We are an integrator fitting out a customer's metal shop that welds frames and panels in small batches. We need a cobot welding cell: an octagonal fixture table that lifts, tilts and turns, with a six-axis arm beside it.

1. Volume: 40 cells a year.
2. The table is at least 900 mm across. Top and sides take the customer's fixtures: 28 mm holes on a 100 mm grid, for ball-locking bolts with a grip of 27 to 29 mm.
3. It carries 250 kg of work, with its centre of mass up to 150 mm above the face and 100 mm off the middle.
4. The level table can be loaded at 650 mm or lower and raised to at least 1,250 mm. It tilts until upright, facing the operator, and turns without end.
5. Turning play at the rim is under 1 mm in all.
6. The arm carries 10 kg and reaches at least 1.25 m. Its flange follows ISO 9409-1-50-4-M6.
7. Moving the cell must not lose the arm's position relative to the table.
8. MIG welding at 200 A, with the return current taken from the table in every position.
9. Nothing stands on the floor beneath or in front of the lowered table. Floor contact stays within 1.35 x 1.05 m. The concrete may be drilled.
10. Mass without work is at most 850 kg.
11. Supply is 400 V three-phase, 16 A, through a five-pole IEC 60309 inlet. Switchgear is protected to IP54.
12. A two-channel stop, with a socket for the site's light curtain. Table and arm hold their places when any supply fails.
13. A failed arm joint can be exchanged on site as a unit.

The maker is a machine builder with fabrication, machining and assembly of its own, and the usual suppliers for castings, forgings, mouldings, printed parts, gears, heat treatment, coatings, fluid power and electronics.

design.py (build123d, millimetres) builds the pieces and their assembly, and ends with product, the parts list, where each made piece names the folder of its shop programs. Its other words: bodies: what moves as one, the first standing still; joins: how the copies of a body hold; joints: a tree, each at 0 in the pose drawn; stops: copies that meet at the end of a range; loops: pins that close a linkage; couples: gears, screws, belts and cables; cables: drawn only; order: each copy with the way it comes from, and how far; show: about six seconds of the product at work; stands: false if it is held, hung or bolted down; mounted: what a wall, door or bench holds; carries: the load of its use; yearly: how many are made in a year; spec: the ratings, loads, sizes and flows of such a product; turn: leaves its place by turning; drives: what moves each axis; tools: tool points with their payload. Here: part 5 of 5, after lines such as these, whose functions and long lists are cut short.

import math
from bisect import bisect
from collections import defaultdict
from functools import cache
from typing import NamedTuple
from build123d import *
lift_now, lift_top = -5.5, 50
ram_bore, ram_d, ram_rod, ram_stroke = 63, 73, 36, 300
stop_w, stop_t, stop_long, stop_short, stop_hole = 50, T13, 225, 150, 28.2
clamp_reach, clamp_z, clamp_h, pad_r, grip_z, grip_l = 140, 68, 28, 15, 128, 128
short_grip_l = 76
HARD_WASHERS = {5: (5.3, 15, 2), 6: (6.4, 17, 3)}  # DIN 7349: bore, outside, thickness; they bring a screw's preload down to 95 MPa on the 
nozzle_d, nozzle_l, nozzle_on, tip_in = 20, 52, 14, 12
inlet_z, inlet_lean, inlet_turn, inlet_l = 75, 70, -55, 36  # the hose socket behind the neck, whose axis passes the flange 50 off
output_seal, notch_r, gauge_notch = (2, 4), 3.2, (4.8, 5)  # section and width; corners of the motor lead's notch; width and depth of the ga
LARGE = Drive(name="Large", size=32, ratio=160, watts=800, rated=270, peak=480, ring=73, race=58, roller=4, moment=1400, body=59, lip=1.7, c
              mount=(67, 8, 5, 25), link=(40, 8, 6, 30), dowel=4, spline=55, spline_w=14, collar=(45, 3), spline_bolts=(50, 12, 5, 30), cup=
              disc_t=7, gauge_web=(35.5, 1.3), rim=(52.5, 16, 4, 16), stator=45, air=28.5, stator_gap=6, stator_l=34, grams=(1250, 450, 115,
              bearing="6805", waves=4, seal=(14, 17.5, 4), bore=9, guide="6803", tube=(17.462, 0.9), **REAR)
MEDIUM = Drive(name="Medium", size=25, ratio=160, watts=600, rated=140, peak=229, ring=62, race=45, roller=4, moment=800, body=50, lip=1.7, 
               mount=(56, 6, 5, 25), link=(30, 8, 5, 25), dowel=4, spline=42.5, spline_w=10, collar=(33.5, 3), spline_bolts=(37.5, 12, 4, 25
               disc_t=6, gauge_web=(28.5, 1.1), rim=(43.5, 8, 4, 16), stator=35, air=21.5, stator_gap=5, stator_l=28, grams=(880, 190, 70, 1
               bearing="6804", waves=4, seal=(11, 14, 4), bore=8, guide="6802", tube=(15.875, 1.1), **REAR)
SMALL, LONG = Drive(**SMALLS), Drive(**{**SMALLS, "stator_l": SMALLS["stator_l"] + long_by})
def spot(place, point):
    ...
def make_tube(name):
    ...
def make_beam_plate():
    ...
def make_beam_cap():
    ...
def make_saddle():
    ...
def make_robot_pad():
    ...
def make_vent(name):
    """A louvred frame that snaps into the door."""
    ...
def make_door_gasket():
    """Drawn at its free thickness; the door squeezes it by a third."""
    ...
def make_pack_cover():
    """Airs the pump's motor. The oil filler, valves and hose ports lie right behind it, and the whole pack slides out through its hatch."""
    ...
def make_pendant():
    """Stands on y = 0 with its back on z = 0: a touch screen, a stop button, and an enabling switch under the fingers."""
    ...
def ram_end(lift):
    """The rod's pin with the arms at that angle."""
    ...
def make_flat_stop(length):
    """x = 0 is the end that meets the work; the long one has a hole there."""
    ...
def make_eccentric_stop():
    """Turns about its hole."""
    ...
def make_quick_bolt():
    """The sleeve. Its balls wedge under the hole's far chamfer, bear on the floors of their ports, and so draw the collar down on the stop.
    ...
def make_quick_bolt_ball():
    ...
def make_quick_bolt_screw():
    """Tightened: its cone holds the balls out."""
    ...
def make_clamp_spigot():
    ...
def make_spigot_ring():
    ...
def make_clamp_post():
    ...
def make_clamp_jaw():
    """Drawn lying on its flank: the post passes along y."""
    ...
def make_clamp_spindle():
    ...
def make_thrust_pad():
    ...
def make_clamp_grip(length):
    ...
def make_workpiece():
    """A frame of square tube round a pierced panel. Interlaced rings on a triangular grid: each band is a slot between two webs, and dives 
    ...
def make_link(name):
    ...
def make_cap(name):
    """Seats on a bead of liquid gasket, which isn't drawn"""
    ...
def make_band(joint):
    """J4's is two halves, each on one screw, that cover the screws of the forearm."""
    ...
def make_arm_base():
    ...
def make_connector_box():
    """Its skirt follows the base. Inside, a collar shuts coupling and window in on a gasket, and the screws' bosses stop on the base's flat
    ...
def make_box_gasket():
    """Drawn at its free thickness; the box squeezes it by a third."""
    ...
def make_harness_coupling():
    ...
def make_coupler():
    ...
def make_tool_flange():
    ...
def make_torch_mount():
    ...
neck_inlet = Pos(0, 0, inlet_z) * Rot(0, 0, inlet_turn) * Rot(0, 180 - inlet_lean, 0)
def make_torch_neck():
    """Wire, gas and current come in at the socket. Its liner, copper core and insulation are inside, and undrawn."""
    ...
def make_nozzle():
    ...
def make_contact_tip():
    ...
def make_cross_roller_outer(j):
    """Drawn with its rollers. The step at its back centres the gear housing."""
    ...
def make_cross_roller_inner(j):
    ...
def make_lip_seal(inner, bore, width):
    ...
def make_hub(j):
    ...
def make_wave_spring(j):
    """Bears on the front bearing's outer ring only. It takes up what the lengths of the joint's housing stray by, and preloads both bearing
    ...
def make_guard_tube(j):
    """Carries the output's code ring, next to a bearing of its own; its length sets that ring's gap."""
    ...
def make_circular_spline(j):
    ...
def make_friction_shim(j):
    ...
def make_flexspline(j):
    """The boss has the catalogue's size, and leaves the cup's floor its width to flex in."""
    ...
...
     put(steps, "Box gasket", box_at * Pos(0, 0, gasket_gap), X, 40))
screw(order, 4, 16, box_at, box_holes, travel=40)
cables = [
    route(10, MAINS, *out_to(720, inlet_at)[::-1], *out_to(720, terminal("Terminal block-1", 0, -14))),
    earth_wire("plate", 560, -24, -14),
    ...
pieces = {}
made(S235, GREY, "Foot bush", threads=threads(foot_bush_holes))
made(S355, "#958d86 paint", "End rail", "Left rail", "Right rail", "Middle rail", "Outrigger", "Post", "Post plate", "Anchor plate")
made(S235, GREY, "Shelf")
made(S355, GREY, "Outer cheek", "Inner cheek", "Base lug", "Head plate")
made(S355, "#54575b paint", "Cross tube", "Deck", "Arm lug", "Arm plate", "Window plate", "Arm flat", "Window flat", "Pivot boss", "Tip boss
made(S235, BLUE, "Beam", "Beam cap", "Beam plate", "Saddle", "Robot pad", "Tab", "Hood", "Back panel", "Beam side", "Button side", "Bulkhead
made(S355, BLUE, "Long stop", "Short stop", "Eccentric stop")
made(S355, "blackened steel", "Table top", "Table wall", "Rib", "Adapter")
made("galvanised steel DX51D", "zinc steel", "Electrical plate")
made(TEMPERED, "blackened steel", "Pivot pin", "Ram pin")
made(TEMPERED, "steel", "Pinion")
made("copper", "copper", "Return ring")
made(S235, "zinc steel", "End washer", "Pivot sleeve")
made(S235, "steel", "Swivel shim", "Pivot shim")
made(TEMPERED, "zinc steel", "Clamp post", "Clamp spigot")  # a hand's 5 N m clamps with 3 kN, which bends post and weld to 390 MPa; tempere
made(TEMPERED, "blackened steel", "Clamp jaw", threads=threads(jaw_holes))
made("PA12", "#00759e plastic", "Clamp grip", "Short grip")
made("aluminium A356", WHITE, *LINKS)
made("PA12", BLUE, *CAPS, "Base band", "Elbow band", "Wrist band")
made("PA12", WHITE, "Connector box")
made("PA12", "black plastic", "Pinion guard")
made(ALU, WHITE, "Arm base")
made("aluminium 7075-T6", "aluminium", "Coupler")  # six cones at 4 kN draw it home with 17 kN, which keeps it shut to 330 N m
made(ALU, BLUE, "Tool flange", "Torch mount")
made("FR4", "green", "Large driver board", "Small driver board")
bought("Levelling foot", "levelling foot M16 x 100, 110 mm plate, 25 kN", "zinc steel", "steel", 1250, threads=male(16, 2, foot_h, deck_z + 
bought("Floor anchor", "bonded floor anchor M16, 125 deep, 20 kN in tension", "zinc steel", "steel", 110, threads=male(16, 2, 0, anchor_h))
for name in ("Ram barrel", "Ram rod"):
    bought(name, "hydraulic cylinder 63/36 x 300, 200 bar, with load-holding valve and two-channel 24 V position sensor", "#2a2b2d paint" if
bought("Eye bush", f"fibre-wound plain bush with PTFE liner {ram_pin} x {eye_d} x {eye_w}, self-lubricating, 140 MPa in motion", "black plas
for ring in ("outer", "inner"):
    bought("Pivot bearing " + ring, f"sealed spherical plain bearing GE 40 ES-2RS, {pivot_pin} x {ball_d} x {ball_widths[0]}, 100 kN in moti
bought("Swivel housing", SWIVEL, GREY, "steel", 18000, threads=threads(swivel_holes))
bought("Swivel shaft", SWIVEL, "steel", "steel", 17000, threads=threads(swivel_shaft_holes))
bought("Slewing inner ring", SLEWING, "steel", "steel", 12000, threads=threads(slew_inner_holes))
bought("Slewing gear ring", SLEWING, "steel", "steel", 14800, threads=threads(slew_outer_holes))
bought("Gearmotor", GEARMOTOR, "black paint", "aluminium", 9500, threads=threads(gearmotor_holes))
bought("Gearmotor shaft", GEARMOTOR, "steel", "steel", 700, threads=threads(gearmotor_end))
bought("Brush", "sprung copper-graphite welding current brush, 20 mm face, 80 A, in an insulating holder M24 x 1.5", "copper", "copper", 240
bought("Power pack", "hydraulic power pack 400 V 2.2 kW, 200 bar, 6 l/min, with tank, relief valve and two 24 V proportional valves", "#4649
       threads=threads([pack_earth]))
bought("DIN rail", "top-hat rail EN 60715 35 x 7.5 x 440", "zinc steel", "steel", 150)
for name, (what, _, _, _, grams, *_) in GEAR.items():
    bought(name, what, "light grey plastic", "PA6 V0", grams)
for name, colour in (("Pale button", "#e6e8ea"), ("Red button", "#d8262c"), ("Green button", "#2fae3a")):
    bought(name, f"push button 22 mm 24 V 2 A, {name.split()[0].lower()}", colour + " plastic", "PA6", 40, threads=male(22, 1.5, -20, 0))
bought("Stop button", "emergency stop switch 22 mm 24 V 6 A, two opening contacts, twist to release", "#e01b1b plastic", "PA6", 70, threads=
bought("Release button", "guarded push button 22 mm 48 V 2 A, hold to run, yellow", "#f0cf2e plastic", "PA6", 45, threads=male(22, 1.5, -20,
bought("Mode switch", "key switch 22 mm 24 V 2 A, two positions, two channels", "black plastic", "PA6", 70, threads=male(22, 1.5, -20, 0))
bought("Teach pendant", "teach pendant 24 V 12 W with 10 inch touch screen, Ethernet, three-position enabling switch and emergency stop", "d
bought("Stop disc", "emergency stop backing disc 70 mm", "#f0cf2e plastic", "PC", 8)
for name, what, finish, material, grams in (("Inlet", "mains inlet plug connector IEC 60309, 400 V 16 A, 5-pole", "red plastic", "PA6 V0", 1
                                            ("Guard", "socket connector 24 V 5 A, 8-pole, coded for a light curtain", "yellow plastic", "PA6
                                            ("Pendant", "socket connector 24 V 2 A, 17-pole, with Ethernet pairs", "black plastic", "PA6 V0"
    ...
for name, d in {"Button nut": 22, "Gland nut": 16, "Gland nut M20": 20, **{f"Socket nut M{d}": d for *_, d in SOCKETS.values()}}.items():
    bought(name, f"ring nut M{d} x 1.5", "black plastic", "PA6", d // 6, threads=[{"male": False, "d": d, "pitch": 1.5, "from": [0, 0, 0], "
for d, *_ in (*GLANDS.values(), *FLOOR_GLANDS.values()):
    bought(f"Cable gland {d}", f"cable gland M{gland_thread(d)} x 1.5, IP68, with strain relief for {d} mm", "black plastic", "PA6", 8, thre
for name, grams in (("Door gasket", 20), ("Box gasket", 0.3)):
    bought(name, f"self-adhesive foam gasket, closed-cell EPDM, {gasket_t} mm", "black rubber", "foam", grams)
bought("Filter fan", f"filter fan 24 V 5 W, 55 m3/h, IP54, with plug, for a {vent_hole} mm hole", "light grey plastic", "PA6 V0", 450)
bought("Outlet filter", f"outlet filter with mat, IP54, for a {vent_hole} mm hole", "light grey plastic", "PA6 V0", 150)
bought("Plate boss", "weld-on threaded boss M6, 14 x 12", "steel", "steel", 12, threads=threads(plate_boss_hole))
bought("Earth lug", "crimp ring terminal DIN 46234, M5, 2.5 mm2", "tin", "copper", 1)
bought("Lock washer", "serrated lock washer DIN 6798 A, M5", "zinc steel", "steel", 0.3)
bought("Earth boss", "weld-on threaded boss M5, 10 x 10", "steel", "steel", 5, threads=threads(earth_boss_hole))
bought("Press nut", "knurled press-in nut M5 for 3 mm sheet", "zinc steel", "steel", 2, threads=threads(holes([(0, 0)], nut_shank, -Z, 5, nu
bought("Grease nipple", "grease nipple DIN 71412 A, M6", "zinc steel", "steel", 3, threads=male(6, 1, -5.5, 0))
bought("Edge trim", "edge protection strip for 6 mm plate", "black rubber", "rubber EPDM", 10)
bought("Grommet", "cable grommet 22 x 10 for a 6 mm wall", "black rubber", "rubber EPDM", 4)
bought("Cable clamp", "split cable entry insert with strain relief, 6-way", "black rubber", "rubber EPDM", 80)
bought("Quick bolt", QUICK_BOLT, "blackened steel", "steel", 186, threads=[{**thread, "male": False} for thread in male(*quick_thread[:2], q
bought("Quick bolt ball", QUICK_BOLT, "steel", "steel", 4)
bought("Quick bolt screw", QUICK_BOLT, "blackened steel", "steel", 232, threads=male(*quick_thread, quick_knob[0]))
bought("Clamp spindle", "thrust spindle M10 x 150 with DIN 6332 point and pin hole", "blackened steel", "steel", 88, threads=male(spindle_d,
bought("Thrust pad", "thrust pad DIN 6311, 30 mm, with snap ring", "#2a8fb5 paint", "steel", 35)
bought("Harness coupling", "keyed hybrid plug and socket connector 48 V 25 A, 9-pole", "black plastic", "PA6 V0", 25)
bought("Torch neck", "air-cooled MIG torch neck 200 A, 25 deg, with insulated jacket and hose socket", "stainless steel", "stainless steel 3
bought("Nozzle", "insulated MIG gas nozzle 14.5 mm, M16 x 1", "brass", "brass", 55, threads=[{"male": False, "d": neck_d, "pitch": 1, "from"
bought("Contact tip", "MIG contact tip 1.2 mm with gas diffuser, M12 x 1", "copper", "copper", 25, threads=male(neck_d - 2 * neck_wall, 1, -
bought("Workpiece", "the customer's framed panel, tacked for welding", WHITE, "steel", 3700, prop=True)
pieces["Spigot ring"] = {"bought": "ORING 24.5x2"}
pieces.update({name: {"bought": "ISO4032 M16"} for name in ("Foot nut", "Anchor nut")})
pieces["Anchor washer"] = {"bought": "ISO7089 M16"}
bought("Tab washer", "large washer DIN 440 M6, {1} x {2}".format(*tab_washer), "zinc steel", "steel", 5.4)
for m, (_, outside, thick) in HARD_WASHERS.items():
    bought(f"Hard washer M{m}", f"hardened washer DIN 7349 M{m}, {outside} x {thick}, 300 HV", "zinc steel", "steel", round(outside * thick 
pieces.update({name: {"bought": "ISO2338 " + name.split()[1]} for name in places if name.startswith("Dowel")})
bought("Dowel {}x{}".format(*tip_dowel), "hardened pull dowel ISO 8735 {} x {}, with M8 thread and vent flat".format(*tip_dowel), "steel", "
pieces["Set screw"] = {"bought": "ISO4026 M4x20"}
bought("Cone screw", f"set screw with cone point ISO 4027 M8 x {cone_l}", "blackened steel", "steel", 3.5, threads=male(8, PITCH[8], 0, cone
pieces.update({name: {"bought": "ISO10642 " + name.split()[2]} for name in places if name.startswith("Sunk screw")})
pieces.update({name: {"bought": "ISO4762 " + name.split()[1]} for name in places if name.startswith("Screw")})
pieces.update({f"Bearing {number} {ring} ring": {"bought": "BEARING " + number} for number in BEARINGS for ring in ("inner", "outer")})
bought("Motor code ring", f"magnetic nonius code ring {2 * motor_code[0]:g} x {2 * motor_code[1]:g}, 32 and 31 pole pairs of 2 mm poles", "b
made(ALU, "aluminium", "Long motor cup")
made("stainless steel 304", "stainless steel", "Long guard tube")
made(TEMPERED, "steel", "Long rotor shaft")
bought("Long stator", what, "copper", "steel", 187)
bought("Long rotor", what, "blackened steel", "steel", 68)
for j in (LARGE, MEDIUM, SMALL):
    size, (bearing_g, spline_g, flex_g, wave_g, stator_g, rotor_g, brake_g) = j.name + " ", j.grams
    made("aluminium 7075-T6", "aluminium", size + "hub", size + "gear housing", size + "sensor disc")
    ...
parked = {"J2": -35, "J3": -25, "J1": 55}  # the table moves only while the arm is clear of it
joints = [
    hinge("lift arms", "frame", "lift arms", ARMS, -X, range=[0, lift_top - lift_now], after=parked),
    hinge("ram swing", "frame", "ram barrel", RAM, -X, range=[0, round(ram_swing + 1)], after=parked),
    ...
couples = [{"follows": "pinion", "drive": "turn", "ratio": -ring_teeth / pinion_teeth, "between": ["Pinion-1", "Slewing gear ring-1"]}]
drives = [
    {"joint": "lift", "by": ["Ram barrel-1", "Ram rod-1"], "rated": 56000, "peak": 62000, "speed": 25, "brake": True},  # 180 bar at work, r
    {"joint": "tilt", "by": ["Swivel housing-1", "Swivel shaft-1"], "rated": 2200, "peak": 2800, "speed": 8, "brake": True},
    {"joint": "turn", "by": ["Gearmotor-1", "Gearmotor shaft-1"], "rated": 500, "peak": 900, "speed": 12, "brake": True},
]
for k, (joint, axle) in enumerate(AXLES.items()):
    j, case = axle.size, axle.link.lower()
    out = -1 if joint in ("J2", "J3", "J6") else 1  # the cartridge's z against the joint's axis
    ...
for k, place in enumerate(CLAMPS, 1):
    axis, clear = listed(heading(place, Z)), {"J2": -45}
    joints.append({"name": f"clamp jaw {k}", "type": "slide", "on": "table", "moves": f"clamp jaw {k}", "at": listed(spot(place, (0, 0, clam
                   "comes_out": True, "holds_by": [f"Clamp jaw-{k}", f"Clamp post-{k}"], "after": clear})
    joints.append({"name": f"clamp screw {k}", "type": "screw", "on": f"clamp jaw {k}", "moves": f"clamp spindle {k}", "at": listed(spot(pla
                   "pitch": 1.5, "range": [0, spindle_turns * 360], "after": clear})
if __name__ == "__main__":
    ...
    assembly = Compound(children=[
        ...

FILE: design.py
        *[place * make_pendant() for place in places["Teach pendant"]],  # Teach pendant
        *[place * make_door_gasket() for place in places["Door gasket"]],  # Door gasket
        *[place * make_vent("Filter fan") for place in places["Filter fan"]],  # Filter fan
        *[place * make_vent("Outlet filter") for place in places["Outlet filter"]],  # Outlet filter
        *[place * make_cap_screw(5, 10) for place in places["Screw M5x10"]],  # Screw M5x10
        *[place * make_pack_cover() for place in places["Pack cover"]],  # Pack cover
        *[place * make_tube("Beam") for place in places["Beam"]],  # Beam
        *[place * make_saddle() for place in places["Saddle"]],  # Saddle
        *[place * make_robot_pad() for place in places["Robot pad"]],  # Robot pad
        *[place * make_beam_cap() for place in places["Beam cap"]],  # Beam cap
        *[place * make_beam_plate() for place in places["Beam plate"]],  # Beam plate
        *[place * make_cap_screw(12, 30) for place in places["Screw M12x30"]],  # Screw M12x30
        *[place * make_workpiece() for place in places["Workpiece"]],  # Workpiece
        *[place * make_flat_stop(stop_long) for place in places["Long stop"]],  # Long stop
        *[place * make_quick_bolt() for place in places["Quick bolt"]],  # Quick bolt
        *[place * make_quick_bolt_ball() for place in places["Quick bolt ball"]],  # Quick bolt ball
        *[place * make_quick_bolt_screw() for place in places["Quick bolt screw"]],  # Quick bolt screw
        *[place * make_flat_stop(stop_short) for place in places["Short stop"]],  # Short stop
        *[place * make_eccentric_stop() for place in places["Eccentric stop"]],  # Eccentric stop
        *[place * make_clamp_spigot() for place in places["Clamp spigot"]],  # Clamp spigot
        *[place * make_clamp_post() for place in places["Clamp post"]],  # Clamp post
        *[place * make_spigot_ring() for place in places["Spigot ring"]],  # Spigot ring
        *[place * make_clamp_jaw() for place in places["Clamp jaw"]],  # Clamp jaw
        *[place * make_clamp_spindle() for place in places["Clamp spindle"]],  # Clamp spindle
        *[place * make_thrust_pad() for place in places["Thrust pad"]],  # Thrust pad
        *[place * make_clamp_grip(short_grip_l) for place in places["Short grip"]],  # Short grip
        *[place * make_dowel(3, 20) for place in places["Dowel 3x20"]],  # Dowel 3x20
        *[place * make_clamp_grip(grip_l) for place in places["Clamp grip"]],  # Clamp grip
        *[place * make_arm_base() for place in places["Arm base"]],  # Arm base
        *[place * make_connector_box() for place in places["Connector box"]],  # Connector box
        *[place * make_harness_coupling() for place in places["Harness coupling"]],  # Harness coupling
        *[place * make_box_gasket() for place in places["Box gasket"]],  # Box gasket
        *[place * make_cap_screw(4, 16) for place in places["Screw M4x16"]],  # Screw M4x16
        *[place * make_link("Shoulder") for place in places["Shoulder"]],  # Shoulder
        *[place * make_cross_roller_outer(LARGE) for place in places["Large output bearing outer"]],  # Large output bearing outer
        *[place * make_cross_roller_inner(LARGE) for place in places["Large output bearing inner"]],  # Large output bearing inner
        *[place * make_lip_seal(LARGE.race - 0.05, LARGE.race + output_seal[0], output_seal[1]) for place in places["Large output seal"]],  # Large output seal
        *[place * make_dowel(4, 10) for place in places["Dowel 4x10"]],  # Dowel 4x10
        *[place * make_hub(LARGE) for place in places["Large hub"]],  # Large hub
        *[place * make_guard_tube(LARGE) for place in places["Large guard tube"]],  # Large guard tube
        *[place * make_bearing_inner("6805") for place in places["Bearing 6805 inner ring"]],  # Bearing 6805 inner ring
        *[place * make_bearing_outer("6805") for place in places["Bearing 6805 outer ring"]],  # Bearing 6805 outer ring
        *[place * make_circular_spline(LARGE) for place in places["Large circular spline"]],  # Large circular spline
        *[place * make_cap_screw(5, 25) for place in places["Screw M5x25"]],  # Screw M5x25
        *[place * make_cap_screw(5, 30) for place in places["Screw M5x30"]],  # Screw M5x30
        *[place * make_gear_housing(LARGE) for place in places["Large gear housing"]],  # Large gear housing
        *[place * make_wave_spring(LARGE) for place in places["Large wave spring"]],  # Large wave spring
        *[place * make_wave_generator(LARGE) for place in places["Large wave generator"]],  # Large wave generator
        *[place * make_flexspline(LARGE) for place in places["Large flexspline"]],  # Large flexspline
        *[place * make_friction_shim(LARGE) for place in places["Large friction shim"]],  # Large friction shim
        *[place * make_sensor_disc(LARGE) for place in places["Large sensor disc"]],  # Large sensor disc
        *[place * make_cap_screw(5, 12) for place in places["Screw M5x12"]],  # Screw M5x12
        *[place * make_lip_seal(*LARGE.seal) for place in places["Large shaft seal"]],  # Large shaft seal
        *[place * make_rotor_shaft(LARGE) for place in places["Large rotor shaft"]],  # Large rotor shaft
        *[place * make_rotor(LARGE) for place in places["Large rotor"]],  # Large rotor
        *[place * make_motor_cup(LARGE) for place in places["Large motor cup"]],  # Large motor cup
        *[place * make_stator(LARGE) for place in places["Large stator"]],  # Large stator
        *[place * make_brake(LARGE) for place in places["Large brake"]],  # Large brake
        *[place * make_brake_disc(LARGE) for place in places["Large brake disc"]],  # Large brake disc
        *[place * make_code_carrier(LARGE) for place in places["Large code carrier"]],  # Large code carrier
        *[place * make_motor_code_ring() for place in places["Motor code ring"]],  # Motor code ring
        *[place * make_output_code_ring(LARGE) for place in places["Large output code ring"]],  # Large output code ring
        *[place * make_board_post(LARGE) for place in places["Large board post"]],  # Large board post
        *[place * make_driver_board(LARGE) for place in places["Large driver board"]],  # Large driver board
        *[place * make_cap_screw(3, 6) for place in places["Screw M3x6"]],  # Screw M3x6
        *[place * make_band("J1") for place in places["Base band"]],  # Base band
        *[place * make_washer(*HARD_WASHERS[6]) for place in places["Hard washer M6"]],  # Hard washer M6
        *[place * make_cap_screw(6, 30) for place in places["Screw M6x30"]],  # Screw M6x30
        *[place * make_link("Upper arm") for place in places["Upper arm"]],  # Upper arm
        *[place * make_link("Elbow") for place in places["Elbow"]],  # Elbow
        *[place * make_washer(*HARD_WASHERS[5]) for place in places["Hard washer M5"]],  # Hard washer M5
        *[place * make_cross_roller_outer(MEDIUM) for place in places["Medium output bearing outer"]],  # Medium output bearing outer
        *[place * make_cross_roller_inner(MEDIUM) for place in places["Medium output bearing inner"]],  # Medium output bearing inner
        *[place * make_lip_seal(MEDIUM.race - 0.05, MEDIUM.race + output_seal[0], output_seal[1]) for place in places["Medium output seal"]],  # Medium output seal
        *[place * make_hub(MEDIUM) for place in places["Medium hub"]],  # Medium hub
        *[place * make_guard_tube(MEDIUM) for place in places["Medium guard tube"]],  # Medium guard tube
        *[place * make_bearing_inner("6804") for place in places["Bearing 6804 inner ring"]],  # Bearing 6804 inner ring
        *[place * make_bearing_outer("6804") for place in places["Bearing 6804 outer ring"]],  # Bearing 6804 outer ring
        *[place * make_circular_spline(MEDIUM) for place in places["Medium circular spline"]],  # Medium circular spline
        *[place * make_cap_screw(4, 20) for place in places["Screw M4x20"]],  # Screw M4x20
        *[place * make_cap_screw(4, 25) for place in places["Screw M4x25"]],  # Screw M4x25
        *[place * make_gear_housing(MEDIUM) for place in places["Medium gear housing"]],  # Medium gear housing
        *[place * make_wave_spring(MEDIUM) for place in places["Medium wave spring"]],  # Medium wave spring
        *[place * make_wave_generator(MEDIUM) for place in places["Medium wave generator"]],  # Medium wave generator
        *[place * make_flexspline(MEDIUM) for place in places["Medium flexspline"]],  # Medium flexspline
        *[place * make_friction_shim(MEDIUM) for place in places["Medium friction shim"]],  # Medium friction shim
        *[place * make_sensor_disc(MEDIUM) for place in places["Medium sensor disc"]],  # Medium sensor disc
        *[place * make_cap_screw(4, 10) for place in places["Screw M4x10"]],  # Screw M4x10
        *[place * make_lip_seal(*MEDIUM.seal) for place in places["Medium shaft seal"]],  # Medium shaft seal
        *[place * make_rotor_shaft(MEDIUM) for place in places["Medium rotor shaft"]],  # Medium rotor shaft
        *[place * make_rotor(MEDIUM) for place in places["Medium rotor"]],  # Medium rotor
        *[place * make_motor_cup(MEDIUM) for place in places["Medium motor cup"]],  # Medium motor cup
        *[place * make_stator(MEDIUM) for place in places["Medium stator"]],  # Medium stator
        *[place * make_brake(MEDIUM) for place in places["Medium brake"]],  # Medium brake
        *[place * make_brake_disc(MEDIUM) for place in places["Medium brake disc"]],  # Medium brake disc
        *[place * make_code_carrier(MEDIUM) for place in places["Medium code carrier"]],  # Medium code carrier
        *[place * make_bearing_inner("6802") for place in places["Bearing 6802 inner ring"]],  # Bearing 6802 inner ring
        *[place * make_bearing_outer("6802") for place in places["Bearing 6802 outer ring"]],  # Bearing 6802 outer ring
        *[place * make_output_code_ring(MEDIUM) for place in places["Medium output code ring"]],  # Medium output code ring
        *[place * make_board_post(MEDIUM) for place in places["Medium board post"]],  # Medium board post
        *[place * make_link("Forearm") for place in places["Forearm"]],  # Forearm
        *[place * make_cross_roller_outer(SMALL) for place in places["Small output bearing outer"]],  # Small output bearing outer
        *[place * make_cross_roller_inner(SMALL) for place in places["Small output bearing inner"]],  # Small output bearing inner
        *[place * make_lip_seal(SMALL.race - 0.05, SMALL.race + output_seal[0], output_seal[1]) for place in places["Small output seal"]],  # Small output seal
        *[place * make_dowel(3, 10) for place in places["Dowel 3x10"]],  # Dowel 3x10
        *[place * make_hub(SMALL) for place in places["Small hub"]],  # Small hub
        *[place * make_guard_tube(SMALL) for place in places["Small guard tube"]],  # Small guard tube
        *[place * make_bearing_inner("6803") for place in places["Bearing 6803 inner ring"]],  # Bearing 6803 inner ring
        *[place * make_bearing_outer("6803") for place in places["Bearing 6803 outer ring"]],  # Bearing 6803 outer ring
        *[place * make_circular_spline(SMALL) for place in places["Small circular spline"]],  # Small circular spline
        *[place * make_cap_screw(3, 16) for place in places["Screw M3x16"]],  # Screw M3x16
        *[place * make_gear_housing(SMALL) for place in places["Small gear housing"]],  # Small gear housing
        *[place * make_wave_spring(SMALL) for place in places["Small wave spring"]],  # Small wave spring
        *[place * make_wave_generator(SMALL) for place in places["Small wave generator"]],  # Small wave generator
        *[place * make_flexspline(SMALL) for place in places["Small flexspline"]],  # Small flexspline
        *[place * make_friction_shim(SMALL) for place in places["Small friction shim"]],  # Small friction shim
        *[place * make_sensor_disc(SMALL) for place in places["Small sensor disc"]],  # Small sensor disc
        *[place * make_cap_screw(3, 8) for place in places["Screw M3x8"]],  # Screw M3x8
        *[place * make_lip_seal(*SMALL.seal) for place in places["Small shaft seal"]],  # Small shaft seal
        *[place * make_rotor_shaft(SMALL) for place in places["Small rotor shaft"]],  # Small rotor shaft
        *[place * make_rotor(SMALL) for place in places["Small rotor"]],  # Small rotor

        *[place * make_motor_cup(SMALL) for place in places["Small motor cup"]],  # Small motor cup
        *[place * make_stator(SMALL) for place in places["Small stator"]],  # Small stator
        *[place * make_cap_screw(3, 14) for place in places["Screw M3x14"]],  # Screw M3x14
        *[place * make_brake(SMALL) for place in places["Small brake"]],  # Small brake
        *[place * make_brake_disc(SMALL) for place in places["Small brake disc"]],  # Small brake disc
        *[place * make_code_carrier(SMALL) for place in places["Small code carrier"]],  # Small code carrier
        *[place * make_bearing_inner("6801") for place in places["Bearing 6801 inner ring"]],  # Bearing 6801 inner ring
        *[place * make_bearing_outer("6801") for place in places["Bearing 6801 outer ring"]],  # Bearing 6801 outer ring
        *[place * make_output_code_ring(SMALL) for place in places["Small output code ring"]],  # Small output code ring
        *[place * make_board_post(SMALL) for place in places["Small board post"]],  # Small board post
        *[place * make_driver_board(SMALL) for place in places["Small driver board"]],  # Small driver board
        *[place * make_guard_tube(LONG) for place in places["Long guard tube"]],  # Long guard tube
        *[place * make_rotor_shaft(LONG) for place in places["Long rotor shaft"]],  # Long rotor shaft
        *[place * make_rotor(LONG) for place in places["Long rotor"]],  # Long rotor
        *[place * make_motor_cup(LONG) for place in places["Long motor cup"]],  # Long motor cup
        *[place * make_stator(LONG) for place in places["Long stator"]],  # Long stator
        *[place * make_coupler() for place in places["Coupler"]],  # Coupler
        *[place * make_cap_screw(5, 20) for place in places["Screw M5x20"]],  # Screw M5x20
        *[place * make_cone_screw() for place in places["Cone screw"]],  # Cone screw
        *[place * make_band("J4") for place in places["Elbow band"]],  # Elbow band
        *[place * make_sunk_screw(3, 8) for place in places["Sunk screw M3x8"]],  # Sunk screw M3x8
        *[place * make_link("Wrist") for place in places["Wrist"]],  # Wrist
        *[place * make_band("J6") for place in places["Wrist band"]],  # Wrist band
        *[place * make_tool_flange() for place in places["Tool flange"]],  # Tool flange
        *[place * make_cap("Shoulder cap") for place in places["Shoulder cap"]],  # Shoulder cap
        *[place * make_cap_screw(4, 14) for place in places["Screw M4x14"]],  # Screw M4x14
        *[place * make_cap("Lower cap") for place in places["Lower cap"]],  # Lower cap
        *[place * make_cap("Upper cap") for place in places["Upper cap"]],  # Upper cap
        *[place * make_cap("Elbow cap") for place in places["Elbow cap"]],  # Elbow cap
        *[place * make_cap("Forearm cap") for place in places["Forearm cap"]],  # Forearm cap
        *[place * make_cap("Wrist cap") for place in places["Wrist cap"]],  # Wrist cap
        *[place * make_dowel(6, 10) for place in places["Dowel 6x10"]],  # Dowel 6x10
        *[place * make_torch_mount() for place in places["Torch mount"]],  # Torch mount
        *[place * make_cap_screw(6, 12) for place in places["Screw M6x12"]],  # Screw M6x12
        *[place * make_torch_neck() for place in places["Torch neck"]],  # Torch neck
        *[place * make_set_screw() for place in places["Set screw"]],  # Set screw
        *[place * make_contact_tip() for place in places["Contact tip"]],  # Contact tip
        *[place * make_nozzle() for place in places["Nozzle"]],  # Nozzle
    ])

product = {
    "name": "Cobot welding cell with an octagonal positioner table",
    "yearly": 40,
    "pieces": pieces,
    "bodies": bodies,
    "joins": joins,
    "joints": joints,
    "loops": [{"between": ["ram rod", "lift arms"], "at": listed(ram_end(lift_now)), "axis": [1, 0, 0]}],
    "stops": [{"joint": "lift", "at": end, "between": ["Ram rod-1", "Ram barrel-1"]} for end in (0, ram_stroke)],
    "couples": couples,
    "drives": drives,
    "tools": [{"on": "Tool flange-1", "at": listed(TOOL.position), "payload_kg": 10}, {"on": "Table top-1", "at": listed(TABLE.position), "payload_kg": 250}],
    "cables": cables,
    "order": order,
    "show": [
        {"move": {"J2": -30, "J3": -5}, "seconds": 0.6},
        {"move": {**parked, "J4": 20, "J6": -60}, "seconds": 0.6},
        {"move": {"lift": ram_stroke, "tilt": 137, "turn": 45}, "seconds": 1.5},
        {"move": {"lift": 35, "tilt": 22, "turn": 90}, "seconds": 1.3},
        {"move": {"J1": 34.6, "J2": 7.6, "J3": -47.1, "J4": 52.7, "J5": -50.5, "J6": -88.3}, "seconds": 0.7},
        {"move": {"J1": 29.9, "J2": 8.6, "J3": -31.0, "J4": 45.5, "J5": -34.1, "J6": -83.3}, "seconds": 0.4},
        {"move": {"J1": 27.6, "J2": 3.2, "J3": -22.5, "J4": 43.0, "J5": -30.4, "J6": -82.5}, "seconds": 0.6, "steady": True},
        {"move": {"J1": 25.2, "J2": -1.7, "J3": -15.2, "J4": 40.8, "J5": -27.1, "J6": -82.3}, "seconds": 0.6, "steady": True},
        {"move": {"J1": 31.1, "J2": -4.0, "J3": -29.2, "J4": 49.7, "J5": -44.2, "J6": -84.3}, "seconds": 0.4},
    ],
    "carries": [{"on": ["Table top-1"], "newtons": 2500}],
    "stands": False,
    "mounted": anchored,  # the table overhangs: the feet bear on the floor, and the anchors hold the rear down
    "spec": {"grams": 750000, "volts": 400, "watts": 4500,
             "flows": [{"of": "argon", "bar": 2, "in": listed(spot(NECK * neck_inlet, (0, 0, inlet_l - 2))), "out": listed(spot(TIP, (5.5, 0, nozzle_l - nozzle_on - 2))), "bore": 1.2}]},
}
